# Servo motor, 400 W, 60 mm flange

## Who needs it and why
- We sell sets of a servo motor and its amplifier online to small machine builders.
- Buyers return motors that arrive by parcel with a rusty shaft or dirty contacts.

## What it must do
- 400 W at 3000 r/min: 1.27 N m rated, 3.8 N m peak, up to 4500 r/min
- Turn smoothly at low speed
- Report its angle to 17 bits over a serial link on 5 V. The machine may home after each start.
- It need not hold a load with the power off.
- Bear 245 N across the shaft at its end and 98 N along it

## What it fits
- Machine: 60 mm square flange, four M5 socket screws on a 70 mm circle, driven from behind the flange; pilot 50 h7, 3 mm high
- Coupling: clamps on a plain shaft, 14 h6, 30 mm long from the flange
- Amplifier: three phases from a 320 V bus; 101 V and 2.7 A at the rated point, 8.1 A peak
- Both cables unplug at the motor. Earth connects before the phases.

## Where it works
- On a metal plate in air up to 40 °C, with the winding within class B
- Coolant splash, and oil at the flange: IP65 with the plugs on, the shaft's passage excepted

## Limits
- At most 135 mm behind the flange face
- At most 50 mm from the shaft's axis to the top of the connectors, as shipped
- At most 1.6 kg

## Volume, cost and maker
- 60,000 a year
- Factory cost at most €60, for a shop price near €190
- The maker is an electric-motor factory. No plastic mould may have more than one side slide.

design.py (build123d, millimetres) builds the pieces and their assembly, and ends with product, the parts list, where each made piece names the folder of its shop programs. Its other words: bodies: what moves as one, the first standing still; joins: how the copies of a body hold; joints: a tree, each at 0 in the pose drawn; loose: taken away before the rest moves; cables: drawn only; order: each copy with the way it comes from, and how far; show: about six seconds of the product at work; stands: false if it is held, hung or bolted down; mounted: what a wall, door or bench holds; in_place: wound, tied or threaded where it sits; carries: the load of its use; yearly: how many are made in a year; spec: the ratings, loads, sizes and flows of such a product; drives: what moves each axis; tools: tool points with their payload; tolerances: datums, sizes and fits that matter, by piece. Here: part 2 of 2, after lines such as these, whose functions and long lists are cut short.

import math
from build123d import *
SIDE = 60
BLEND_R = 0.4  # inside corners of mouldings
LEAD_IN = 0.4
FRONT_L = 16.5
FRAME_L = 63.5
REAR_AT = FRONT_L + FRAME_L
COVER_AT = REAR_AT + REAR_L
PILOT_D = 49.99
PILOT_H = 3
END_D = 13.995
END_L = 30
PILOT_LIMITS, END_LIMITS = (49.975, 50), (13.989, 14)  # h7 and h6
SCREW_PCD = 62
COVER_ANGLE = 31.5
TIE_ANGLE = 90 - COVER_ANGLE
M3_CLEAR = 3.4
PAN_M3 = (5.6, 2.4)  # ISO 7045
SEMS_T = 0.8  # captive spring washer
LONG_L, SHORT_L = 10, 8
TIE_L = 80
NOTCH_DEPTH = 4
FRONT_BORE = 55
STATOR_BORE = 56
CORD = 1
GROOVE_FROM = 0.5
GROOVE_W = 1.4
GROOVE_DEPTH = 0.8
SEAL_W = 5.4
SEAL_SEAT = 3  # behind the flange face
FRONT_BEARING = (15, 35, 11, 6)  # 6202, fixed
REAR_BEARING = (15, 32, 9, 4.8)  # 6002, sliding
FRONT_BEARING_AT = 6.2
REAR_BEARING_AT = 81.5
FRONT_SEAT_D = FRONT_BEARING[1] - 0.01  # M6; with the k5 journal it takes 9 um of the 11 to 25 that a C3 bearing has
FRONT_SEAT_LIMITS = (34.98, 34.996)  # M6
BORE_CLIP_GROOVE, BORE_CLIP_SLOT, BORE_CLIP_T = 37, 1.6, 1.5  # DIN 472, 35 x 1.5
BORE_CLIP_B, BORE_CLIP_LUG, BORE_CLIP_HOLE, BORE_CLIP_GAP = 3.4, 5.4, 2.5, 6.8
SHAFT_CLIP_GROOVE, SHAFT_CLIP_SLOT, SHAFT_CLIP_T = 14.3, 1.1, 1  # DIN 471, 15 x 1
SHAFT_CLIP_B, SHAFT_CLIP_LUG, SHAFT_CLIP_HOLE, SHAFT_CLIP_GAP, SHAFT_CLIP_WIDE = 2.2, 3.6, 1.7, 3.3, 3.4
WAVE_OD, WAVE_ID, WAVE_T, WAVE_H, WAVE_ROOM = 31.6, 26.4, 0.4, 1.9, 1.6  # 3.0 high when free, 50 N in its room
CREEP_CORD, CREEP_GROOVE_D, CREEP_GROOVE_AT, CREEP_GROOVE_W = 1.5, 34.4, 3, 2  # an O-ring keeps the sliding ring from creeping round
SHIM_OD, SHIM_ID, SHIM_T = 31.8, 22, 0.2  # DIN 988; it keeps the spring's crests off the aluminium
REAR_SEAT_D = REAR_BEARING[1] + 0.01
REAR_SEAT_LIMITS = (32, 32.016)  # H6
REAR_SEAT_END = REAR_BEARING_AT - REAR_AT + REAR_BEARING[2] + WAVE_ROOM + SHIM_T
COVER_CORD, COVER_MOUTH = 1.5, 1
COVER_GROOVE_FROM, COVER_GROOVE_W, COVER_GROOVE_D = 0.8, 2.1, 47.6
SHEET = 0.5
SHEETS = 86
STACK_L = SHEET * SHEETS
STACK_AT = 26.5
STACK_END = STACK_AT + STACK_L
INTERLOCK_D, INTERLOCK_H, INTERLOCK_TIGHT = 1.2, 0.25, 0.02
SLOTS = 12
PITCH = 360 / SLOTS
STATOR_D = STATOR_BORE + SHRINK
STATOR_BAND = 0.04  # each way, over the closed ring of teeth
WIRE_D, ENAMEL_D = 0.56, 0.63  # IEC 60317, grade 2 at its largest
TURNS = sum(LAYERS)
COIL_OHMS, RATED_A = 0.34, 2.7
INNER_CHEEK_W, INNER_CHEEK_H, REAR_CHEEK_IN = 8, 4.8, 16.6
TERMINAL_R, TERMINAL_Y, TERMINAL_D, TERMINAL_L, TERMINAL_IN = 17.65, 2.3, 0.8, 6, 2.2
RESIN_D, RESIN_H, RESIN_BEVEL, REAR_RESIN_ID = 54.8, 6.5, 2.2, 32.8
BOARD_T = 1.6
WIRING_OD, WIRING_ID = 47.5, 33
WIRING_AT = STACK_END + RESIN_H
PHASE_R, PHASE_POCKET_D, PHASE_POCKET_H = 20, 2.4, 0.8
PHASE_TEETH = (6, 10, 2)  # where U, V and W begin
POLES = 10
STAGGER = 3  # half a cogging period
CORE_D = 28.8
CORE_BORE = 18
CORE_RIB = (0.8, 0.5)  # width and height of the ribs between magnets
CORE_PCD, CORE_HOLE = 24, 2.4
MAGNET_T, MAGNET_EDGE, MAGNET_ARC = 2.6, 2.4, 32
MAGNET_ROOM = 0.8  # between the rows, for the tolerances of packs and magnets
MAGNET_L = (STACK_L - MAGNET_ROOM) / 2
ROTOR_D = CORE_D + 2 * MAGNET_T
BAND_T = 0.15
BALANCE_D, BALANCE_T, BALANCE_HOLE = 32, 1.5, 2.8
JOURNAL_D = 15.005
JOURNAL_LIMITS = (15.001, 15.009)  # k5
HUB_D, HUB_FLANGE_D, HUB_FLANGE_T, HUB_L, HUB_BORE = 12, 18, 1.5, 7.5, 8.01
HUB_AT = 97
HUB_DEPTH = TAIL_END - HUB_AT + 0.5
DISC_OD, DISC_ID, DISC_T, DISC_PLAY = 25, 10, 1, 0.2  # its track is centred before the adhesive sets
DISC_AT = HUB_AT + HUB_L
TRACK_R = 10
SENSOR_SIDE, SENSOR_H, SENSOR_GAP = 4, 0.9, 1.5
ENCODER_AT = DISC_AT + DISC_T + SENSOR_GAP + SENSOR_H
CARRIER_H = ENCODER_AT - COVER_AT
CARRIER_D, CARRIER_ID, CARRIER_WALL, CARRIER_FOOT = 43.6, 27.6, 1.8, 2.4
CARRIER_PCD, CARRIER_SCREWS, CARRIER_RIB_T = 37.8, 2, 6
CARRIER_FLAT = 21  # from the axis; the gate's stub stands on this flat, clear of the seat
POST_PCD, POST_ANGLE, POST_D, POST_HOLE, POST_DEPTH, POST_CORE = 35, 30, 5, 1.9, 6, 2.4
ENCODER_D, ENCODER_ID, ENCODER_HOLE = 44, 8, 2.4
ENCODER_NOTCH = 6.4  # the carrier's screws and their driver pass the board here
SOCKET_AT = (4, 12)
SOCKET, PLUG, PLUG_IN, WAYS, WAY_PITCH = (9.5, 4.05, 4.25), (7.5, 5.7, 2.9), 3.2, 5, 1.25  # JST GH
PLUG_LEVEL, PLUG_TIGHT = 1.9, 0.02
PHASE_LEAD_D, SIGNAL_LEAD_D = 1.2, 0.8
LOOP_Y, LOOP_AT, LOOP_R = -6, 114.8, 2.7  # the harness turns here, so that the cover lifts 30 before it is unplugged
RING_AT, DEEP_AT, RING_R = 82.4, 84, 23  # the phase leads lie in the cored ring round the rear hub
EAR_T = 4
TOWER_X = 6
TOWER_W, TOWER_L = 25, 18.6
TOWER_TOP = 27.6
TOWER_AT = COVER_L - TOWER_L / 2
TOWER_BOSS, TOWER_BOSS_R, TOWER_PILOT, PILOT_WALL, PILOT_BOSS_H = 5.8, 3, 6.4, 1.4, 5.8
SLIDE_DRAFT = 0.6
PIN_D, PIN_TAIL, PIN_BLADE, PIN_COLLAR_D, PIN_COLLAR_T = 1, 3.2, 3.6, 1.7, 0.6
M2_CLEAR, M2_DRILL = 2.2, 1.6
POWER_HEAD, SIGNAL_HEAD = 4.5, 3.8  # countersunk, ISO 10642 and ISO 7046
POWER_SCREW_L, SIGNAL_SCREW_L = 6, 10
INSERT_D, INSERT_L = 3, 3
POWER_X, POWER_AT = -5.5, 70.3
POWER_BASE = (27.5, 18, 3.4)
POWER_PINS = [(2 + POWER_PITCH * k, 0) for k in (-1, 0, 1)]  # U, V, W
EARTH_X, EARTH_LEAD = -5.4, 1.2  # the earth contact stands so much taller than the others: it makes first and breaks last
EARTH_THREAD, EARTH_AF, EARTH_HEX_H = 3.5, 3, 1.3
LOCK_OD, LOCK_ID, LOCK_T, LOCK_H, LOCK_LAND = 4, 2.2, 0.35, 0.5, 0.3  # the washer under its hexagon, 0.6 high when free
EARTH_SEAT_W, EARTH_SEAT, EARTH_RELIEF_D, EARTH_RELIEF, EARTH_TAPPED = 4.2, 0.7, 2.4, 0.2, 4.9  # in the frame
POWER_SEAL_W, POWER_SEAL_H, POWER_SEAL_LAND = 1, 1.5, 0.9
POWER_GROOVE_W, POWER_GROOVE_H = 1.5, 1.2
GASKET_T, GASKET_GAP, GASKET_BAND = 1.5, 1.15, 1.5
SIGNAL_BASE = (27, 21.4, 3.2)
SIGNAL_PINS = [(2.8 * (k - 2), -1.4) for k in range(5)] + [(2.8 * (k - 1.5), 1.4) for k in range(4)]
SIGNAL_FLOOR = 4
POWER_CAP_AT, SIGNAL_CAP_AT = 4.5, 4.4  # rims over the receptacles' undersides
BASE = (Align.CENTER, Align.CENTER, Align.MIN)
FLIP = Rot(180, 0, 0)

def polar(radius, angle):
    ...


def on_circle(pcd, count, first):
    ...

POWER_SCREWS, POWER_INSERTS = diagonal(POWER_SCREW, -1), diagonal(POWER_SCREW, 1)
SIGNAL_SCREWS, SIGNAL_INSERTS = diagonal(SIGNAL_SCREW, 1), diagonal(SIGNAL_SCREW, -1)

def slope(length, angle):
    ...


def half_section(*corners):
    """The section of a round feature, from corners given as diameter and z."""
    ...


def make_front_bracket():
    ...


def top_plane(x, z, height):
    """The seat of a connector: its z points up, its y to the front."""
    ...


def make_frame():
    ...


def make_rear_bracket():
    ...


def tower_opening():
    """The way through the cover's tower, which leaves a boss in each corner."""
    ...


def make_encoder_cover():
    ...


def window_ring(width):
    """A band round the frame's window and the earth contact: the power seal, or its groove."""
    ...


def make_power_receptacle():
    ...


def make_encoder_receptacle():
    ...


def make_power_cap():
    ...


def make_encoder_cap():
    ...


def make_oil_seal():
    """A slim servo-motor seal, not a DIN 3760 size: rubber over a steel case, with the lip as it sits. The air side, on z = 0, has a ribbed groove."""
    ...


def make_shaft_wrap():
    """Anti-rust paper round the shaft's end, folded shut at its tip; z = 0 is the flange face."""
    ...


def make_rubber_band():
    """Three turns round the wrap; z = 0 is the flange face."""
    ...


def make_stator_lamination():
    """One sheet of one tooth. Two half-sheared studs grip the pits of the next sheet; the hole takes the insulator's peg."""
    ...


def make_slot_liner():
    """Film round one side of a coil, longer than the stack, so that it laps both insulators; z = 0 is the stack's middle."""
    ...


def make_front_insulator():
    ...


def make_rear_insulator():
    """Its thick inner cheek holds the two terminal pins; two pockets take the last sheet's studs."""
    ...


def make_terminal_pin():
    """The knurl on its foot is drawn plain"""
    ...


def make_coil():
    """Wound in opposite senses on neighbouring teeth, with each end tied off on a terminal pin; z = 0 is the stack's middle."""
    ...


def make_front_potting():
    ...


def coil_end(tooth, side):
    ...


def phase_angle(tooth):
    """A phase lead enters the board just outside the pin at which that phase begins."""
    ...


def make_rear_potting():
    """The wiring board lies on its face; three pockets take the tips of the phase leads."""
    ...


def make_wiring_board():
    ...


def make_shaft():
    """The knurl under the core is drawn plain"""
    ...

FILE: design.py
def rotor_interlocks():
    return on_circle(CORE_PCD, POLES // 2, 360 / POLES)


def make_rotor_lamination():
    """Five studs lock the sheets into a pack. Five holes take the pins of the press, and lie half the stagger off the poles:
    with one of the two packs turned over on those pins, the rows of magnets stand 3 degrees apart.
    """
    with BuildPart() as lamination:
        with BuildSketch():
            Circle(CORE_D / 2)
            with PolarLocations(CORE_D / 2, POLES, 180 / POLES + STAGGER / 2):
                RectangleRounded(2 * CORE_RIB[1], CORE_RIB[0], SHEET / 2)
            Circle(CORE_BORE / 2, mode=Mode.SUBTRACT)
            with PolarLocations(CORE_PCD / 2, POLES // 2):
                Circle(CORE_HOLE / 2, mode=Mode.SUBTRACT)
        extrude(amount=SHEET)
        with Locations(*rotor_interlocks()):
            Cylinder((INTERLOCK_D - INTERLOCK_TIGHT) / 2, INTERLOCK_H, align=BASE, mode=Mode.SUBTRACT)
            with Locations((0, 0, SHEET)):
                Cylinder(INTERLOCK_D / 2, INTERLOCK_H, align=BASE)
    return lamination.part


def make_magnet():
    """An arc that thins a little toward its edges; the rotor's axis is z."""
    seat, half = CORE_D / 2, MAGNET_ARC / 2
    with BuildPart() as magnet:
        with BuildSketch():
            with BuildLine():
                back = ThreePointArc(polar(seat, -half), (seat, 0), polar(seat, half))
                face = ThreePointArc(polar(seat + MAGNET_EDGE, -half), (seat + MAGNET_T, 0), polar(seat + MAGNET_EDGE, half))
                Line(back @ 0, face @ 0)
                Line(back @ 1, face @ 1)
            make_face()
        extrude(amount=MAGNET_L)
    return magnet.part


def plain_ring(outside, inside, length):
    with BuildPart() as ring:
        Cylinder(outside / 2, length, align=BASE)
        Hole(inside / 2)
    return ring.part


def make_magnet_band():
    return plain_ring(ROTOR_D + 2 * BAND_T, ROTOR_D, STACK_L)


def make_balance_ring():
    """Its holes clear the pack's studs and the pins of the press, and take balancing putty."""
    with BuildPart() as ring:
        Cylinder(BALANCE_D / 2, BALANCE_T, align=BASE)
        Hole(CORE_BORE / 2)
        with PolarLocations(CORE_PCD / 2, POLES):
            Hole(BALANCE_HOLE / 2)
    return ring.part


def make_inner_ring(bearing):
    bore, outside, width, ball = bearing
    track = (bore + outside) / 4
    with BuildPart() as ring:
        Cylinder(track - 0.3 * ball, width, align=BASE)
        Hole(bore / 2)
        with Locations((0, 0, width / 2)):
            Torus(track, ball / 2 + 0.01, mode=Mode.SUBTRACT)
    return ring.part


def make_outer_ring(bearing):
    """With both shields, and the row of balls as one ring."""
    bore, outside, width, ball = bearing
    land, lip = (bore + outside) / 2 + 0.6 * ball, (bore + outside) / 2 - 0.6 * ball + 0.4
    with BuildPart() as ring:
        half = [(outside, 0.3), (outside - 0.6, 0), (land, 0), (land, 0.3), (lip, 0.3), (lip, 0.7), (land, 0.7)]
        revolve(half_section(*half, *[(d, width - z) for d, z in half[::-1]]))
        with Locations((0, 0, width / 2)):
            Torus((bore + outside) / 4, ball / 2)
    return ring.part


def make_bore_circlip():
    outer = BORE_CLIP_GROOVE / 2
    reach, across = outer - BORE_CLIP_LUG + BORE_CLIP_HOLE, BORE_CLIP_GAP / 2 + BORE_CLIP_HOLE
    turn = math.asin(across / reach)
    with BuildPart() as ring:
        with BuildSketch() as flat:
            Circle(outer + BORE_CLIP_B)
            with Locations((0, -0.2 * BORE_CLIP_B)):
                Circle(outer - 0.8 * BORE_CLIP_B, mode=Mode.SUBTRACT)
            with Locations(Rot(0, 0, math.degrees(turn))):
                with Locations((-BORE_CLIP_GAP / 4, -outer)):
                    Rectangle(2 * BORE_CLIP_HOLE + BORE_CLIP_GAP / 2, 2 * BORE_CLIP_LUG)
            mirror(about=Plane.YZ)
            Circle(outer, mode=Mode.INTERSECT)
            Rectangle(BORE_CLIP_GAP, 2 * outer, align=(Align.CENTER, Align.MAX), mode=Mode.SUBTRACT)
            fillet(flat.vertices(), 0.2 * BORE_CLIP_B)
            with Locations(*[(side * across, -reach * math.cos(turn)) for side in (-1, 1)]):
                Circle(BORE_CLIP_HOLE / 2, mode=Mode.SUBTRACT)
        extrude(amount=BORE_CLIP_T)
    return ring.part


def make_shaft_circlip():
    inner, across = SHAFT_CLIP_GROOVE / 2, (SHAFT_CLIP_GAP + SHAFT_CLIP_WIDE) / 2
    down = math.sqrt((inner + SHAFT_CLIP_LUG - SHAFT_CLIP_HOLE) ** 2 - across**2)
    with BuildPart() as ring:
        with BuildSketch() as flat:
            with Locations((0, 0.2 * SHAFT_CLIP_B)):
                Circle(inner + 0.8 * SHAFT_CLIP_B)
            with Locations((-across, -0.6 * inner), (across, -0.6 * inner)):
                Rectangle(SHAFT_CLIP_WIDE, inner + SHAFT_CLIP_LUG, align=(Align.CENTER, Align.MAX))
            Circle(inner + SHAFT_CLIP_LUG, mode=Mode.INTERSECT)
            Circle(inner, mode=Mode.SUBTRACT)
            Rectangle(SHAFT_CLIP_GAP, inner + 2 * SHAFT_CLIP_LUG, align=(Align.CENTER, Align.MAX), mode=Mode.SUBTRACT)
            fillet(flat.vertices(), 0.15 * SHAFT_CLIP_B)
            with Locations((-across, -down), (across, -down)):
                Circle(SHAFT_CLIP_HOLE / 2, mode=Mode.SUBTRACT)
        extrude(amount=SHAFT_CLIP_T)
    return ring.part


def make_wave_washer():
    wave = (WAVE_H - WAVE_T) / 2
    edges = [Edge.make_spline([(*polar(d / 2, a), wave + polar(wave, 3 * a)[0]) for a in range(0, 360, 10)], periodic=True) for d in (WAVE_ID, WAVE_OD)]
    with BuildPart() as washer:
        extrude(Face.make_surface_from_curves(*edges), amount=WAVE_T, dir=(0, 0, 1))
    return washer.part


def make_shim():
    return plain_ring(SHIM_OD, SHIM_ID, SHIM_T)


def make_o_ring(bore, cord):
    """As it sits on its groove's floor."""
    with BuildPart() as ring:
        Torus((bore + cord) / 2, cord / 2)
    return ring.part


# ---------------------------------------------------------------- encoder


def hub_corners():
    """The hub's outside, from the shaft's shoulder to the disc's pilot."""
    pilot, seat = DISC_ID - DISC_PLAY, HUB_L - HUB_FLANGE_T
    return [(HUB_D, 0), (HUB_D, seat), (HUB_FLANGE_D, seat), (HUB_FLANGE_D, HUB_L), (pilot, HUB_L), (pilot, HUB_L + DISC_T - 0.3), (pilot - 0.6, HUB_L + DISC_T)]


def make_encoder_hub():
    with BuildPart() as hub:
        revolve(half_section((HUB_BORE + 2 * LEAD_IN, 0), *hub_corners(), (M3_CLEAR, HUB_L + DISC_T), (M3_CLEAR, HUB_DEPTH), (HUB_BORE, HUB_DEPTH), (HUB_BORE, LEAD_IN)))
    return hub.part


def make_code_disc():
    return plain_ring(DISC_OD, DISC_ID, DISC_T)


def make_encoder_carrier():
    """A foot, a dust wall round the disc, and three posts for the board.

    With the board on and the sensor's signals in view, it is set on the disc's track within its seat's play, and locked through the board's notches.
    """
    wall, lean = CARRIER_ID + 2 * CARRIER_WALL, 2 * slope(CARRIER_H, SLIDE_DRAFT)
    with BuildPart() as carrier:
        revolve(half_section((CARRIER_ID, 0), (CARRIER_D, 0), (CARRIER_D, CARRIER_FOOT), (wall, CARRIER_FOOT), (wall - lean, CARRIER_H), (CARRIER_ID - lean, CARRIER_H)))
        with PolarLocations(POST_PCD / 2, 3, POST_ANGLE):
            Cone(POST_D / 2 + lean / 2, POST_D / 2, CARRIER_H, align=BASE)
        roots = carrier.edges().filter_by_position(Axis.Z, CARRIER_FOOT, CARRIER_H - 1)
        fillet([e for e in roots if wall - lean - 0.1 < 2 * math.hypot((e @ 0.5).X, (e @ 0.5).Y) < CARRIER_D - 1], BLEND_R)
        with PolarLocations(POST_PCD / 2, 3, POST_ANGLE):
            with Locations((0, 0, CARRIER_H - POST_DEPTH)):
                Cone(POST_HOLE / 2 - lean / 4, POST_HOLE / 2, POST_DEPTH, align=BASE, mode=Mode.SUBTRACT)
            Cone(POST_CORE / 2, POST_CORE / 2 - lean / 4, CARRIER_H - POST_DEPTH - CARRIER_WALL, align=BASE, mode=Mode.SUBTRACT)
        with PolarLocations(CARRIER_PCD / 2, CARRIER_SCREWS):
            Hole(M3_CLEAR / 2)
        split(bisect_by=Plane.ZX.offset(CARRIER_FLAT), keep=Keep.BOTTOM)
    return carrier.part


def make_encoder_board():
    with BuildPart() as board:
        Cylinder(ENCODER_D / 2, BOARD_T, align=BASE)
        Hole(ENCODER_ID / 2)
        with PolarLocations(POST_PCD / 2, 3, POST_ANGLE):
            Hole(ENCODER_HOLE / 2)
        with BuildSketch():
            with PolarLocations(ENCODER_D / 2, CARRIER_SCREWS):
                SlotCenterToCenter(ENCODER_D - CARRIER_PCD, ENCODER_NOTCH)
        extrude(amount=BOARD_T, mode=Mode.SUBTRACT)
    return board.part


def make_sensor():
    """A leadless chip with its own light, and a window toward the disc; it hangs under z = 0."""
    with BuildPart() as chip:
        Box(SENSOR_SIDE, SENSOR_SIDE, SENSOR_H, align=(Align.CENTER, Align.CENTER, Align.MAX))
        with Locations((0, 0, -SENSOR_H)):
            Box(SENSOR_SIDE * 0.6, SENSOR_SIDE * 0.6, 0.2, mode=Mode.SUBTRACT)
    return chip.part


def plug_outline(play=0):
    """The plug seen from its wires, with the rib that keys it."""
    with BuildSketch(Plane.XZ) as outline:
        with Locations((0, PLUG_LEVEL)):
            Rectangle(PLUG[0] + play, PLUG[2] + play)
            with Locations((0, PLUG[2] / 2)):
                Rectangle(PLUG[0] / 3 + play, 0.8 + play)
    return outline.sketch


def make_board_socket():
    """It stands on z = 0, with its mouth toward +y."""
    with BuildPart() as socket:
        Box(*SOCKET, align=BASE)
        extrude(Pos(0, SOCKET[1] / 2) * plug_outline(-PLUG_TIGHT), amount=PLUG_IN, mode=Mode.SUBTRACT)
    return socket.part


def make_harness_plug():
    """It enters the socket toward -y; its wires leave at y = 0."""
    with BuildPart() as plug:
        extrude(plug_outline(), amount=PLUG[1])
        with BuildSketch(Plane.XZ):
            with Locations((0, PLUG_LEVEL)):
                with GridLocations(WAY_PITCH, 0, WAYS, 1):
                    Rectangle(0.9, 1.4)
        extrude(amount=1, mode=Mode.SUBTRACT)
    return plug.part


# ---------------------------------------------------------------- contacts and seals


def pin_corners():
    """A contact from its solder tail to its tip; the collar seats on z = 0."""
    tip = PIN_COLLAR_T + PIN_BLADE
    return [(0, -PIN_TAIL), (PIN_D - 0.3, -PIN_TAIL), (PIN_D, 0.3 - PIN_TAIL), (PIN_D, 0), (PIN_COLLAR_D, 0), (PIN_COLLAR_D, PIN_COLLAR_T),
            (PIN_D, PIN_COLLAR_T), (PIN_D, tip - 0.5), (PIN_D / 2, tip), (0, tip)]


def make_contact_pin():
    with BuildPart() as pin:
        revolve(half_section(*pin_corners()))
    return pin.part


def make_power_seal():
    with BuildPart() as seal:
        extrude(window_ring(POWER_SEAL_W), amount=POWER_SEAL_H)
    return seal.part


def make_encoder_gasket():
    """A flat frame on the cover's tower, notched so that all four screws lie outside it."""
    notch = 2 * (TOWER_BOSS - GASKET_BAND)
    with BuildPart() as gasket:
        with BuildSketch():
            Rectangle(TOWER_W - LEAD_IN, TOWER_L - LEAD_IN)
            add(tower_opening(), mode=Mode.SUBTRACT)
            with GridLocations(TOWER_W, TOWER_L, 2, 2):
                RectangleRounded(notch, notch, TOWER_BOSS_R - GASKET_BAND, mode=Mode.SUBTRACT)
        extrude(amount=GASKET_T)
    return gasket.part


def earth_blade_corners():
    """The earth contact from its hexagon to its tip."""
    tip = EARTH_SEAT - LOCK_H + POWER_BASE[2] + PIN_COLLAR_T + PIN_BLADE + EARTH_LEAD
    return [(PIN_D, EARTH_HEX_H), (PIN_D, tip - 0.5), (PIN_D / 2, tip), (0, tip)]


def make_earth_terminal():
    """The earth contact is a stud: its M2 thread draws the hexagon, on z = 0, onto a lock washer on the frame's bare metal, and its pin stands up through the receptacle."""
    with BuildPart() as terminal:
        revolve(half_section((0, -EARTH_THREAD), (M2_DRILL, -EARTH_THREAD), (2, 0.2 - EARTH_THREAD), (2, EARTH_HEX_H), *earth_blade_corners()))
        with BuildSketch():
            RegularPolygon(EARTH_AF / 2, 6, major_radius=False)
        extrude(amount=EARTH_HEX_H)
    return terminal.part


def make_earth_washer():
    """A conical spring washer as it sits, which keeps the earth joint tight; its serrations are drawn plain"""
    with BuildPart() as washer:
        revolve(half_section((LOCK_ID, LOCK_H - LOCK_T), (LOCK_OD - 2 * LOCK_LAND, 0), (LOCK_OD, 0),
                             (LOCK_OD, LOCK_T), (LOCK_ID + 2 * LOCK_LAND, LOCK_H), (LOCK_ID, LOCK_H)))
    return washer.part


# ---------------------------------------------------------------- screws


def cross_recess(d, top):
    with BuildPart() as recess:
        with BuildSketch(Plane.XY.offset(top)):
            Rectangle(d, 0.22 * d)
            Rectangle(0.22 * d, d)
        extrude(amount=-0.55 * d)
        revolve(half_section((0, top), (1.1 * d, top), (0.3 * d, top - 0.55 * d), (0, top - 0.55 * d)), mode=Mode.INTERSECT)
    return recess.part


def make_pan_screw(length):
    """M3 with a cross recess and a captive spring washer, which bears on z = 0."""
    (head_d, head_h), tip = PAN_M3, SEMS_T - length
    with BuildPart() as screw:
        revolve(half_section((0, tip), (2.4, tip), (3, tip + 0.3), (3, 0), (head_d, 0), (head_d, SEMS_T - 0.2), (head_d - 0.6, SEMS_T - 0.1),
                             (head_d, SEMS_T), (head_d, SEMS_T + head_h), (0, SEMS_T + head_h)))
        fillet(screw.faces().sort_by(Axis.Z)[-1].edges(), head_h / 2)
        add(cross_recess(3, SEMS_T + head_h), mode=Mode.SUBTRACT)
    return screw.part


def make_board_screw():
    """ST2.2 x 6.5, pan head."""
    with BuildPart() as screw:
        revolve(half_section((0, -6.5), (0.4, -6.5), (2.2, -4.7), (2.2, 0), (4.2, 0), (4.2, 1.8), (0, 1.8)))
        fillet(screw.faces().sort_by(Axis.Z)[-1].edges(), 0.8)
        add(cross_recess(2.2, 1.8), mode=Mode.SUBTRACT)
    return screw.part


def make_sunk_screw(length, head):
    """2 mm, countersunk; its top lies on z = 0."""
    with BuildPart() as screw:
        revolve(half_section((0, -length), (1.6, -length), (2, 0.2 - length), (2, 1 - head / 2), (head, 0), (0, 0)))
        with BuildSketch():
            RegularPolygon(0.65, 6, major_radius=False)
        extrude(amount=-0.9, mode=Mode.SUBTRACT)
    return screw.part


def make_insert():
    with BuildPart() as insert:
        Cylinder(INSERT_D / 2, INSERT_L, align=(Align.CENTER, Align.CENTER, Align.MAX))
        Hole(1)
    return insert.part


# ---------------------------------------------------------------- places

MOTOR = Location(Plane(origin=(0, 0, SIDE / 2), x_dir=(0, -1, 0), z_dir=(-1, 0, 0)))
POWER = MOTOR * top_plane(POWER_X, POWER_AT, SIDE / 2).location
SIGNAL = MOTOR * top_plane(TOWER_X, COVER_AT + TOWER_AT, TOWER_TOP + GASKET_GAP).location
PLUG_END = SOCKET_AT[1] - SOCKET[1] / 2 + PLUG_IN - PLUG[1]


def at(z, x=0, y=0, turn=0):
    """A place z behind the flange face."""
    return MOTOR * Pos(x, y, z) * Rot(0, 0, turn)


if __name__ == "__main__":
    stator_lamination, rotor_lamination, magnet, balance_ring = make_stator_lamination(), make_rotor_lamination(), make_magnet(), make_balance_ring()
    front_insulator, rear_insulator, slot_liner, coil = make_front_insulator(), make_rear_insulator(), make_slot_liner(), make_coil()
    tie_screw, long_screw, short_screw, board_screw = make_pan_screw(TIE_L), make_pan_screw(LONG_L), make_pan_screw(SHORT_L), make_board_screw()
    power_screw, signal_screw = make_sunk_screw(POWER_SCREW_L, POWER_HEAD), make_sunk_screw(SIGNAL_SCREW_L, SIGNAL_HEAD)
    insert, pin, terminal_pin = make_insert(), make_contact_pin(), make_terminal_pin()
    teeth = [k * PITCH for k in range(SLOTS)]
    middle, groove = at(STACK_AT + STACK_L / 2), GROOVE_FROM + GROOVE_W / 2
    ends = (middle * FLIP, middle)
    assembly = Compound(children=[
        at(FRONT_L) * make_frame(),  # Frame-1
        at(0) * make_front_bracket(),  # Front bracket-1
        at(REAR_AT) * make_rear_bracket(),  # Rear bracket-1
        at(COVER_AT) * make_encoder_cover(),  # Encoder cover-1
        *[at(COVER_AT - NOTCH_DEPTH, x, y) * tie_screw for x, y in on_circle(SCREW_PCD, 4, TIE_ANGLE)],  # Tie screw
        *[at(COVER_AT + EAR_T, x, y) * long_screw for x, y in on_circle(SCREW_PCD, 4, COVER_ANGLE)],  # Cover screw
        at(SEAL_SEAT - SEAL_W) * make_oil_seal(),  # Oil seal-1
        at(FRONT_L + groove) * make_o_ring(FRONT_BORE - 2 * GROOVE_DEPTH, CORD),  # Front O-ring-1
        at(REAR_AT - groove) * make_o_ring(STATOR_BORE - 2 * GROOVE_DEPTH, CORD),  # Rear O-ring-1
        at(COVER_AT + COVER_GROOVE_FROM + COVER_GROOVE_W / 2) * make_o_ring(COVER_GROOVE_D, COVER_CORD),  # Cover O-ring-1
        *[at(STACK_AT + k * SHEET, turn=a) * stator_lamination for a in teeth for k in range(SHEETS)],  # Stator lamination
        *[middle * Rot(0, 0, a) * Rot(over, 0, 0) * slot_liner for a in teeth for over in (0, 180)],  # Slot liner
        *[at(STACK_AT, turn=a) * FLIP * front_insulator for a in teeth],  # Front insulator
        *[at(STACK_END, turn=a) * rear_insulator for a in teeth],  # Rear insulator
        *[at(STACK_END + INNER_CHEEK_H - TERMINAL_IN, *coil_end(k, side)) * terminal_pin for k in range(SLOTS) for side in (-1, 1)],  # Terminal pin
        *[middle * Rot(0, 0, a) * coil for a in teeth],  # Coil
        at(STACK_AT) * FLIP * make_front_potting(),  # Front potting-1
        at(STACK_END) * make_rear_potting(),  # Rear potting-1
        at(WIRING_AT) * make_wiring_board(),  # Wiring board-1
        at(0) * make_shaft(),  # Shaft-1
        *[end * Pos(0, 0, k * SHEET) * rotor_lamination for end in ends for k in range(SHEETS // 2)],  # Rotor lamination
        *[end * Pos(0, 0, MAGNET_ROOM / 2) * Rot(0, 0, STAGGER / 2 + 360 * k / POLES) * magnet for end in ends for k in range(POLES)],  # Magnet
        at(STACK_AT) * make_magnet_band(),  # Magnet band-1
        *[at(z) * balance_ring for z in (STACK_AT - BALANCE_T, STACK_END)],  # Balance ring
        at(FRONT_BEARING_AT) * make_outer_ring(FRONT_BEARING),  # Front bearing outer ring-1
        at(FRONT_BEARING_AT) * make_inner_ring(FRONT_BEARING),  # Front bearing inner ring-1
        at(REAR_BEARING_AT) * make_outer_ring(REAR_BEARING),  # Rear bearing outer ring-1
        at(REAR_BEARING_AT) * make_inner_ring(REAR_BEARING),  # Rear bearing inner ring-1
        at(FRONT_BEARING_AT - BORE_CLIP_T) * make_bore_circlip(),  # Bore circlip-1
        at(FRONT_BEARING_AT - SHAFT_CLIP_T) * make_shaft_circlip(),  # Shaft circlip-1
        at(REAR_BEARING_AT + REAR_BEARING[2] - (WAVE_H - WAVE_ROOM) / 2) * make_wave_washer(),  # Wave washer-1
        at(REAR_AT + REAR_SEAT_END - SHIM_T) * make_shim(),  # Shim-1
        at(REAR_AT + CREEP_GROOVE_AT + CREEP_GROOVE_W / 2) * make_o_ring(CREEP_GROOVE_D - 2 * CREEP_CORD, CREEP_CORD),  # Bearing O-ring-1
        at(HUB_AT) * make_encoder_hub(),  # Encoder hub-1
        at(DISC_AT) * make_code_disc(),  # Code disc-1
        at(DISC_AT + DISC_T) * long_screw,  # Hub screw-1
        at(COVER_AT) * make_encoder_carrier(),  # Encoder carrier-1
        *[at(COVER_AT + CARRIER_FOOT, x, y) * short_screw for x, y in on_circle(CARRIER_PCD, CARRIER_SCREWS, 0)],  # Carrier screw
        at(ENCODER_AT) * make_encoder_board(),  # Encoder board-1
        at(ENCODER_AT, 0, -TRACK_R) * make_sensor(),  # Encoder sensor-1
        at(ENCODER_AT + BOARD_T, *SOCKET_AT, turn=180) * make_board_socket(),  # Board socket-1
        at(ENCODER_AT + BOARD_T, SOCKET_AT[0], PLUG_END, turn=180) * make_harness_plug(),  # Harness plug-1
        *[at(ENCODER_AT + BOARD_T, x, y) * board_screw for x, y in on_circle(POST_PCD, 3, POST_ANGLE)],  # Board screw
        POWER * make_power_receptacle(),  # Power receptacle-1
        POWER * Pos(0, 0, (POWER_GROOVE_H - POWER_SEAL_H) / 2) * make_power_seal(),  # Power seal-1
        *[POWER * Pos(x, y, POWER_BASE[2]) * pin for x, y in POWER_PINS],  # Power pin
        POWER * Pos(EARTH_X, 0, -EARTH_SEAT) * make_earth_washer(),  # Earth washer-1
        POWER * Pos(EARTH_X, 0, LOCK_H - EARTH_SEAT) * make_earth_terminal(),  # Earth terminal-1
        *[POWER * Pos(x, y, POWER_BASE[2]) * power_screw for x, y in POWER_SCREWS],  # Power receptacle screw
        *[POWER * Pos(x, y, POWER_BASE[2]) * insert for x, y in POWER_INSERTS],  # Insert
        SIGNAL * make_encoder_receptacle(),  # Encoder receptacle-1
        SIGNAL * Pos(0, 0, -(GASKET_GAP + GASKET_T) / 2) * make_encoder_gasket(),  # Encoder gasket-1
        *[SIGNAL * Pos(x, y, SIGNAL_FLOOR) * pin for x, y in SIGNAL_PINS],  # Signal pin
        *[SIGNAL * Pos(x, y, SIGNAL_BASE[2]) * signal_screw for x, y in SIGNAL_SCREWS],  # Encoder receptacle screw
        *[SIGNAL * Pos(x, y, SIGNAL_BASE[2]) * insert for x, y in SIGNAL_INSERTS],  # Insert
        POWER * Pos(0, 0, POWER_CAP_AT) * make_power_cap(),  # Power cap-1
        SIGNAL * Pos(0, 0, SIGNAL_CAP_AT) * make_encoder_cap(),  # Encoder cap-1
        at(0) * make_shaft_wrap(),  # Shaft wrap-1
        at(0) * make_rubber_band(),  # Rubber band-1
    ])


# ---------------------------------------------------------------- product

FORWARD, BACKWARD, UP, DOWN = [1, 0, 0], [-1, 0, 0], [0, 0, 1], [0, 0, -1]


def copies(name, count, first=1):
    return [f"{name}-{k}" for k in range(first, first + count)]


def put(names, way, travel):
    return {"put": names if isinstance(names, list) else [names], "from": way, "travel": travel}


def made(folder, material, finish, **more):
    return {"folder": folder, "material": material, "finish": finish, **more}


def bought(name, material, finish, grams, **more):
    return {"bought": name, "material": material, "finish": finish, "grams": grams, **more}


def pan_screws(length, grams):
    thread = {"male": True, "d": 3, "pitch": 0.5, "from": [0, 0, 0], "to": [0, 0, SEMS_T - length]}
    return bought(f"pan head screw M3x{length}, 8.8, with captive spring washer", "steel", "zinc steel", grams, threads=[thread])


def fit(d, z, limits):
    """A round face on a piece's axis, with the least and the greatest diameter that its drawing allows."""
    return {"at": [d / 2, 0, z], "size": [round(limit - d, 3) for limit in limits]}


def way_point(place, heading):
    """A cable's point at a place, running along a heading given in that place's axes."""
    return ["stator", [round(v, 2) for v in place.position], [round(v, 3) for v in (place * Pos(heading)).position - place.position]]

def power_lead(contact, colour, depth, end):
    """From a contact's tail through the frame's window, between the resin's bevel and the spigot, round the rear hub at a depth, and into the board at an angle."""
    x, bend = POWER_X + POWER_PINS[contact][0], 3 * PHASE_LEAD_D
    slant, inside = (RESIN_D / 2 - PHASE_LEAD_D, WIRING_AT + 0.2), (WIRING_OD / 2 + 0.9, depth - bend)
    first = math.degrees(math.acos(x / inside[0]))
    way = 1 if end > first else -1
    start, stop = first + way * math.degrees(bend / RING_R), end - way * math.degrees(bend / PHASE_R)
    steps = round(abs(stop - start) / 30)
    ring = [(depth, RING_R + (PHASE_LEAD_D if k == 0 else 0), start + (stop - start) * k / steps) for k in range(steps)] + [(RING_AT - 1, PHASE_R + 0.4, stop)]
    through = [way_point(at(POWER_AT + PIN_D / 2, x, SIDE / 2 + PHASE_LEAD_D / 2), (0, 0, 1)),
               *[way_point(at(z, x, math.sqrt(radius**2 - x**2)), along) for (radius, z), along in ((slant, (0, -1.3, 1)), (inside, (0, 0, 1)))],
               *[way_point(at(z, *polar(radius, angle), turn=angle), (0, way, 0)) for z, radius, angle in ring],
               way_point(at(WIRING_AT + BOARD_T, *polar(PHASE_R, end)), (0, 0, -1))]
    return {"d": PHASE_LEAD_D, "finish": f"{colour} plastic", "through": through}


def signal_lead(way, colour):
    """From a contact's tail down behind the socket, round the loop, and up into the plug."""
    x = SOCKET_AT[0] + (way - WAYS // 2) * WAY_PITCH
    start = way_point(SIGNAL * Pos(*SIGNAL_PINS[way], SIGNAL_FLOOR - PIN_TAIL), (0, 0, -1))
    run = [(LOOP_AT + 1, SOCKET_AT[1], (0, -1, 0.15)), (LOOP_AT + LOOP_R, LOOP_Y, (0, -1, 0)), (LOOP_AT, LOOP_Y - LOOP_R, (0, 0, -1)),
           (LOOP_AT - LOOP_R, LOOP_Y, (0, 1, 0)), (ENCODER_AT + BOARD_T + PLUG_LEVEL, PLUG_END + 1, (0, 1, 0))]
    return {"d": SIGNAL_LEAD_D, "finish": f"{colour} plastic", "through": [start, *[way_point(at(z, x, y), heading) for z, y, heading in run]]}


def stacked(name, sheets, way):
    """A pack as its die builds it, one sheet at each stroke; from here on it is handled as one part."""
    return {"group": name, "steps": [{"put": sheets[:1]}, *[put(sheet, way, 2) for sheet in sheets[1:]]]}


def radial(angle):
    """The way out from the axis, at an angle round it."""
    x, y = polar(1, angle)
    return [0, -x, y]


def wound_tooth(k):
    return [stacked(f"tooth pack {k + 1}", tooth_packs[k], BACKWARD), {"group": f"tooth {k + 1}", "steps": [
        {"put": [f"@tooth pack {k + 1}"]}, put(front_caps[k], FORWARD, 5), put(rear_caps[k], BACKWARD, 5), put(terminals[2 * k:2 * k + 2], BACKWARD, 5),
        put(liners[2 * k], radial(k * PITCH + 90), 8), put(liners[2 * k + 1], radial(k * PITCH - 90), 8), {"put": [coils[k]], "in_place": "wound"}]}]


tooth_packs = [copies("Stator lamination", SHEETS, 1 + k * SHEETS) for k in range(SLOTS)]
rotor_packs = [copies("Rotor lamination", SHEETS // 2, first) for first in (1, 1 + SHEETS // 2)]
liners, terminals, coils = copies("Slot liner", 2 * SLOTS), copies("Terminal pin", 2 * SLOTS), copies("Coil", SLOTS)
front_caps, rear_caps, magnets = copies("Front insulator", SLOTS), copies("Rear insulator", SLOTS), copies("Magnet", 2 * POLES)
power_pins, signal_pins = copies("Power pin", len(POWER_PINS)), copies("Signal pin", len(SIGNAL_PINS))
rotor_sheets = rotor_packs[0] + rotor_packs[1]
outward = [radial(side * (STAGGER / 2 + 360 * k / POLES)) for side in (-1, 1) for k in range(POLES)]

product = {
    "name": "AC servo motor, 400 W, 60 mm flange",
    "yearly": 60000,
    "pieces": {
        "Frame": made("frame", "aluminium 6063-T6", "#2b2b2e paint"),
        "Front bracket": made("front_bracket", "aluminium A380", "aluminium"),
        "Rear bracket": made("rear_bracket", "aluminium A380", "aluminium"),
        "Encoder cover": made("encoder_cover", "PBT-GF30 V0", "#1e1e20 plastic"),
        "Stator lamination": made("stator_lamination", "electrical steel M400-50A", "steel"),
        "Slot liner": made("slot_liner", "PET", "white plastic"),
        "Front insulator": made("front_insulator", "PBT-GF30 V0", "#e6dcc0 plastic"),
        "Rear insulator": made("rear_insulator", "PBT-GF30 V0", "#e6dcc0 plastic"),
        "Wiring board": made("wiring_board", "FR4", "green plastic"),
        "Shaft": made("shaft", "steel C45", "bright steel"),
        "Rotor lamination": made("rotor_lamination", "electrical steel M400-50A", "steel"),
        "Balance ring": made("balance_ring", "aluminium 5052-H32", "aluminium"),
        "Encoder hub": made("encoder_hub", "aluminium 6061-T6", "aluminium"),
        "Encoder carrier": made("encoder_carrier", "PPS-GF40", "#4a3b2c plastic"),
        "Encoder board": made("encoder_board", "FR4", "green plastic"),
        "Power receptacle": made("power_receptacle", "PBT-GF30 V0", "#2b2b2e plastic"),
        "Encoder receptacle": made("encoder_receptacle", "PBT-GF30 V0", "#1e1e20 plastic"),
        "Power pin": made("contact_pin", "brass C260", "gold"),
        "Earth terminal": made("earth_terminal", "brass C260", "gold",
                               threads=[{"male": True, "d": 2, "pitch": 0.4, "from": [0, 0, 0], "to": [0, 0, -EARTH_THREAD]}]),
        "Signal pin": made("contact_pin", "brass C260", "gold"),
        "Power seal": made("power_seal", "rubber NBR", "black rubber"),
        "Encoder gasket": made("encoder_gasket", "rubber NBR", "black rubber"),
        "Power cap": made("power_cap", "TPE", "#111113 plastic"),
        "Encoder cap": made("encoder_cap", "TPE", "#111113 plastic"),
        "Coil": bought(f"enamelled copper winding wire {WIRE_D} mm, grade 2, class F, {TURNS} turns, {COIL_OHMS} ohm, {RATED_A} A", "copper", "copper", 10.7),
        "Terminal pin": bought(f"knurled solder pin {TERMINAL_D} x {TERMINAL_L}, tinned brass", "brass", "tin", 0.03),
        "Front potting": bought("epoxy potting resin, class F", "epoxy", "clear", 4),
        "Rear potting": bought("epoxy potting resin, class F", "epoxy", "clear", 4),
        "Magnet": bought("NdFeB arc magnet N45SH, 21.1 x 9.3 x 2.6, nickel-plated", "neodymium", "nickel", 3.5),
        "Magnet band": bought("glass-fibre banding tape 0.15 mm, resin-impregnated", "glass fibre", "clear", 1.3),
        "Front bearing outer ring": bought("ball bearing 6202-2Z/C3, 15 x 35 x 11", "steel", "bright steel", 31),
        "Front bearing inner ring": bought("ball bearing 6202-2Z/C3, 15 x 35 x 11", "steel", "bright steel", 14),
        "Rear bearing outer ring": bought("ball bearing 6002-2Z/C3, 15 x 32 x 9", "steel", "bright steel", 20),
        "Rear bearing inner ring": bought("ball bearing 6002-2Z/C3, 15 x 32 x 9", "steel", "bright steel", 10),
        "Bore circlip": bought("bore circlip DIN 472 35 x 1.5, groove 37 x 1.6", "spring steel", "blackened spring steel", 3.3, flexible=True),
        "Shaft circlip": bought("shaft circlip DIN 471 15 x 1, groove 14.3 x 1.1", "spring steel", "blackened spring steel", 0.7, flexible=True),
        "Wave washer": bought("wave spring washer for bearing 6201, 31.6 x 26.4 x 0.4, 50 N", "spring steel", "bright steel", 0.7, flexible=True),
        "Shim": bought("shim ring DIN 988 22 x 32 x 0.2", "steel", "bright steel", 0.65),
        "Earth washer": bought("serrated conical lock washer for M2, 2.2 x 4 x 0.35, zinc flake", "spring steel", "zinc steel", 0.02),
        "Oil seal": bought("rotary shaft seal 15 x 36 x 5.4, nbr", "rubber NBR", "#2a2426 rubber", 7),
        "Front O-ring": {"bought": "ORING 53x1"},
        "Rear O-ring": {"bought": "ORING 54x1"},
        "Cover O-ring": {"bought": "ORING 47x1.5"},
        "Bearing O-ring": {"bought": "ORING 31.5x1.5"},
        "Code disc": bought("reflective glass code disc 25 x 10 x 1, 512 lines, index and pole tracks", "glass", "chrome", 1),
        "Encoder sensor": bought("reflective optical encoder chip, sine, cosine, index and U V W, 3.3 V 20 mA, QFN 4 x 4, rated to 105 C", "epoxy", "black plastic", 0.05),
        "Board socket": bought("JST GH socket SM05B-GHS-TB, 5 ways, 1 A", "PA6", "#efe8d4 plastic", 0.2),
        "Harness plug": bought("JST GH plug GHR-05V-S, 5 ways, 1 A", "PA6", "white plastic", 0.1),
        "Tie screw": pan_screws(TIE_L, 4.3),
        "Cover screw": pan_screws(LONG_L, 1),
        "Hub screw": pan_screws(LONG_L, 1),
        "Carrier screw": pan_screws(SHORT_L, 0.9),
        "Board screw": {"bought": "TAPPING 2.2x6.5"},
        "Power receptacle screw": {"bought": f"ISO10642 M2x{POWER_SCREW_L}"},
        "Encoder receptacle screw": bought(f"countersunk thread-forming screw for plastics 2 x {SIGNAL_SCREW_L}", "steel", "zinc steel", 0.2,
                                           threads=[{"male": True, "d": 2, "pitch": -0.9, "from": [0, 0, 1 - SIGNAL_HEAD / 2], "to": [0, 0, -SIGNAL_SCREW_L]}]),
        "Insert": {"bought": "INSERT M2x3"},
        "Shaft wrap": bought("anti-rust paper, waxed", "card", "#e9b43c paint", 0.6),
        "Rubber band": bought("rubber band 1.5 x 0.9", "rubber NR", "#f0a070 rubber", 0.2),
    },
    "bodies": {
        "stator": ["Frame-1"],
        "rotor": ["Shaft-1", *rotor_sheets, *magnets, "Magnet band-1", *copies("Balance ring", 2), "Front bearing inner ring-1",
                  "Rear bearing inner ring-1", "Shaft circlip-1", "Encoder hub-1", "Code disc-1", "Hub screw-1"],
        "wrap": ["Shaft wrap-1", "Rubber band-1"],
        "power cap": ["Power cap-1"],
        "encoder cap": ["Encoder cap-1"],
    },
    "joins": [
        # Interlocks: the studs of each sheet are pressed into the pits of the next
        *[[a, b, "press"] for pack in tooth_packs + rotor_packs for a, b in zip(pack, pack[1:])],
        [tooth_packs[0][0], "Frame-1", "press"], [tooth_packs[0][SHEETS // 2], "Frame-1", "glue"],
        *[[cap, pack[0], "press"] for cap, pack in zip(front_caps, tooth_packs)],
        *[[cap, pack[-1], "press"] for cap, pack in zip(rear_caps, tooth_packs)],
        *[[cap, "Front potting-1", "glue"] for cap in front_caps],
        *[[cap, "Rear potting-1", "glue"] for cap in rear_caps],
        # The potting resin also runs through the slots and round the liners' ends, where it is not drawn
        *[[liner, coils[k // 2], "glue"] for k, liner in enumerate(liners)],
        *[[coil, cap, "tie"] for coil, cap in zip(coils, rear_caps)],
        *[[pin, other, how] for k, pin in enumerate(terminals)
          for other, how in ((rear_caps[k // 2], "press"), (coils[k // 2], "solder"), ("Wiring board-1", "solder"))],
        *[[sheet, "Shaft-1", "press"] for sheet in rotor_sheets + copies("Balance ring", 2)],
        *[[magnet, other, "glue"] for k, magnet in enumerate(magnets) for other in (f"Balance ring-{k // POLES + 1}", "Magnet band-1")],
        ["Front bearing inner ring-1", "Shaft-1", "press"], ["Rear bearing inner ring-1", "Shaft-1", "press"],
        ["Front bearing outer ring-1", "Front bracket-1", "press"], ["Oil seal-1", "Front bracket-1", "press"],
        ["Code disc-1", "Encoder hub-1", "glue"],
        ["Hub screw-1", "Shaft-1", "glue"],  # thread lock
        ["Encoder sensor-1", "Encoder board-1", "solder"], ["Board socket-1", "Encoder board-1", "solder"],
        ["Harness plug-1", "Board socket-1", "press"],  # it is held by a latch, which is not drawn
        # Anaerobic sealant locks both screws, and closes the thread that runs through the frame's wall
        *[[screw, "Frame-1", "glue"] for screw in copies("Power receptacle screw", 2)],
        *[[pin, "Power receptacle-1", "press"] for pin in power_pins + copies("Insert", 2)],
        *[[pin, "Encoder receptacle-1", "press"] for pin in signal_pins + copies("Insert", 2, 3)],
        ["Rubber band-1", "Shaft wrap-1", "tie"],
    ],
    "joints": [
        {"name": "shaft", "type": "hinge", "on": "stator", "moves": "rotor", "at": [0, 0, SIDE / 2], "axis": FORWARD},
        {"name": "unwrap", "type": "slide", "on": "rotor", "moves": "wrap", "at": [END_L, 0, SIDE / 2], "axis": FORWARD, "range": [0, 40], "loose": True},
        {"name": "uncap power", "type": "slide", "on": "stator", "moves": "power cap", "at": list(POWER.position), "axis": UP, "range": [0, 20], "loose": True},
        {"name": "uncap encoder", "type": "slide", "on": "stator", "moves": "encoder cap", "at": list(SIGNAL.position), "axis": UP, "range": [0, 20], "loose": True},
    ],
    # Direct drive. With the magnets at 100 C the air gap gives 1.33 N m at the rated 2.7 A and 3.87 at the peak of 8.1 A; seal, bearings and iron take 0.05.
    # At 400 W the copper loses 41 W and the rest 16: about 80 K of rise on the usual mounting plate, within class B. 3000 rpm rated, 4500 at most.
    "drives": [{"joint": "shaft", "by": ["Coil-1", "Magnet-1"], "rated": 1.27, "peak": 3.8, "speed": 27000, "brake": False}],
    # The payload is the 245 N that the shaft's end may bear across its axis
    "tools": [{"on": "Shaft-1", "at": [END_L, 0, SIDE / 2], "payload_kg": 25}],
    # Rails, both from the amplifier, which also holds the stop circuit:
    #   three phases, switched from the 320 V bus of a 200 to 230 V amplifier: 101 V and 2.7 A at the rated point, 150 V at 4500 rpm, 8.1 A peak;
    #     power contacts U, V, W, three 0.35 mm2 leads, wiring board, 24 terminal pins, twelve coils in star; insulated for 250 V
    #   earth: the leading contact is a stud of its own in the frame, on a lock washer, with no lead; bare joint faces and the tie screws lead on to both brackets
    #   5 V, 60 mA: encoder contacts 1 and 2, harness, encoder board; contacts 3 and 4 are its RS-485 pair, with a TVS array behind the socket, 5 the shield
    "cables": [
        power_lead(0, "red", RING_AT, phase_angle(PHASE_TEETH[0])),
        power_lead(1, "white", DEEP_AT, phase_angle(PHASE_TEETH[1] - SLOTS)),
        power_lead(2, "black", RING_AT, phase_angle(PHASE_TEETH[2])),
        *[signal_lead(way, colour) for way, colour in enumerate(("red", "black", "blue", "white", "green"))],
    ],
    "order": [
        *[step for k in range(SLOTS) for step in wound_tooth(k)],
        {"group": "wound core", "steps": [
            # The teeth are closed round a mandrel, rib in groove, and potted in a mould that holds their joints shut and keeps bore and back bare
            {"put": ["@tooth 1"]}, *[put(f"@tooth {k + 1}", BACKWARD, 60) for k in range(1, SLOTS)],
            {"put": ["Front potting-1", "Rear potting-1"], "in_place": "poured"},
            put("Wiring board-1", BACKWARD, 10)]},
        {"put": ["Frame-1"]},
        put("@wound core", BACKWARD, 70),  # its back wetted with epoxy, into the hot frame, held and clocked by its back grooves, up to the shoulder
        put("Earth washer-1", UP, 10),
        put("Earth terminal-1", UP, 10),  # tightened to 0.15 N m
        {"group": "power connector", "steps": [
            {"put": ["Power receptacle-1"]}, put(copies("Insert", 2), UP, 12), put(power_pins, UP, 15), put("Power seal-1", DOWN, 5)]},
        put("@power connector", UP, 10),  # its three leads, sealed in their wells, go through the window and are soldered into the board from the open rear
        put(copies("Power receptacle screw", 2), UP, 15),
        stacked("front pack", rotor_packs[0], FORWARD),
        stacked("rear pack", rotor_packs[1], BACKWARD),
        {"group": "rotor", "steps": [
            {"put": ["Shaft-1"]}, *[put(part, BACKWARD, 85) for part in ("Balance ring-1", "@front pack", "@rear pack", "Balance ring-2")],
            *[put(magnet, way, 10) for magnet, way in zip(magnets, outward)], {"put": ["Magnet band-1"], "in_place": "wound"},
            put(["Rear bearing inner ring-1", "Rear bearing outer ring-1"], BACKWARD, 25)]},
        {"group": "drive end", "steps": [
            {"put": ["Front bracket-1"]}, put(["Front bearing inner ring-1", "Front bearing outer ring-1"], FORWARD, 25), put("Bore circlip-1", FORWARD, 12),
            put("@rotor", BACKWARD, 55), put("Shaft circlip-1", FORWARD, 40), put("Oil seal-1", FORWARD, 40), put("Front O-ring-1", BACKWARD, 90)]},
        put("@drive end", FORWARD, 90),
        {"group": "rear end", "steps": [
            {"put": ["Rear bracket-1"]}, put("Shim-1", FORWARD, 20), put("Wave washer-1", FORWARD, 20), put("Bearing O-ring-1", FORWARD, 10),
            put("Rear O-ring-1", FORWARD, 5), put("Cover O-ring-1", BACKWARD, 6)]},
        put("@rear end", BACKWARD, 30),
        put(copies("Tie screw", 4), BACKWARD, 90),
        put("Encoder hub-1", BACKWARD, 10),
        put("Hub screw-1", BACKWARD, 15),
        put("Code disc-1", BACKWARD, 10),  # bonded on the tightened hub, and centred by its track while the shaft turns in its own bearings
        {"group": "reader", "steps": [{"put": ["Encoder board-1"]}, put("Encoder sensor-1", FORWARD, 5), put("Board socket-1", BACKWARD, 5)]},
        {"group": "read head", "steps": [{"put": ["Encoder carrier-1"]}, put("@reader", BACKWARD, 10), put(copies("Board screw", 3), BACKWARD, 12)]},
        put("@read head", BACKWARD, 20),
        put(copies("Carrier screw", CARRIER_SCREWS), BACKWARD, 25),  # tightened once the sine and cosine are at their best
        {"group": "encoder connector", "steps": [{"put": ["Encoder receptacle-1"]}, put(copies("Insert", 2, 3), UP, 12), put(signal_pins, UP, 15)]},
        {"group": "cover", "steps": [
            {"put": ["Encoder cover-1"]}, put("Encoder gasket-1", UP, 10), put("@encoder connector", UP, 10), put(copies("Encoder receptacle screw", 2), UP, 18)]},
        put("Harness plug-1", DOWN, 6),
        put("@cover", BACKWARD, 30),
        put(copies("Cover screw", 4), BACKWARD, 35),
        put(["Power cap-1", "Encoder cap-1"], UP, 10),
        put("Shaft wrap-1", FORWARD, 35),
        {"put": ["Rubber band-1"], "in_place": "wound"},
    ],
    "show": [
        {"move": {"uncap power": 20, "uncap encoder": 20}, "seconds": 0.8},
        {"move": {"shaft": 90}, "seconds": 0.6},
        {"move": {"shaft": -90}, "seconds": 0.8},
        {"move": {"shaft": 1080}, "seconds": 1.8, "steady": True},
        {"move": {"shaft": 0}, "seconds": 1.4},
        {"move": {"unwrap": 40}, "seconds": 0.6},
    ],
    "tolerances": {
        "Shaft": {"features": [fit(END_D, -END_L / 2, END_LIMITS),
                               *[fit(JOURNAL_D, z, JOURNAL_LIMITS) for z in (FRONT_BEARING_AT + FRONT_BEARING[2] / 2, REAR_BEARING_AT + REAR_BEARING[2] / 2)]]},
        "Front bracket": {"features": [fit(PILOT_D, -PILOT_H + 1, PILOT_LIMITS), fit(FRONT_SEAT_D, FRONT_BEARING_AT + FRONT_BEARING[2] / 2, FRONT_SEAT_LIMITS)]},
        "Rear bracket": {"features": [fit(REAR_SEAT_D, z, REAR_SEAT_LIMITS) for z in (CREEP_GROOVE_AT - 1, REAR_SEAT_END - REAR_BEARING[2] / 2)]},
        "Frame": {"features": [{"at": [STATOR_BORE / 2, 0, FRAME_L / 2], "size": "JS6"}]},
        "Stator lamination": {"features": [{"at": [*polar(STATOR_D / 2, PITCH / 4), SHEET / 2], "size": [-STATOR_BAND, STATOR_BAND]}]},
    },
    "carries": [{"on": ["Shaft-1"], "newtons": 245}, {"on": ["Shaft-1"], "newtons": 98, "way": BACKWARD}],
    "stands": False,
    "mounted": ["Front bracket-1"],
    "spec": {"grams": 1400, "size": [None, SIDE, None], "volts": 101, "watts": 400, "ip": 65, "mates": [["Front bracket-1", "PCD 70"]],
             "loads": [{"on": "Shaft-1", "newtons": 245, "way": DOWN, "at": [END_L, 0, SIDE / 2]}, {"joint": "shaft", "newton_metres": 3.8}]},
}
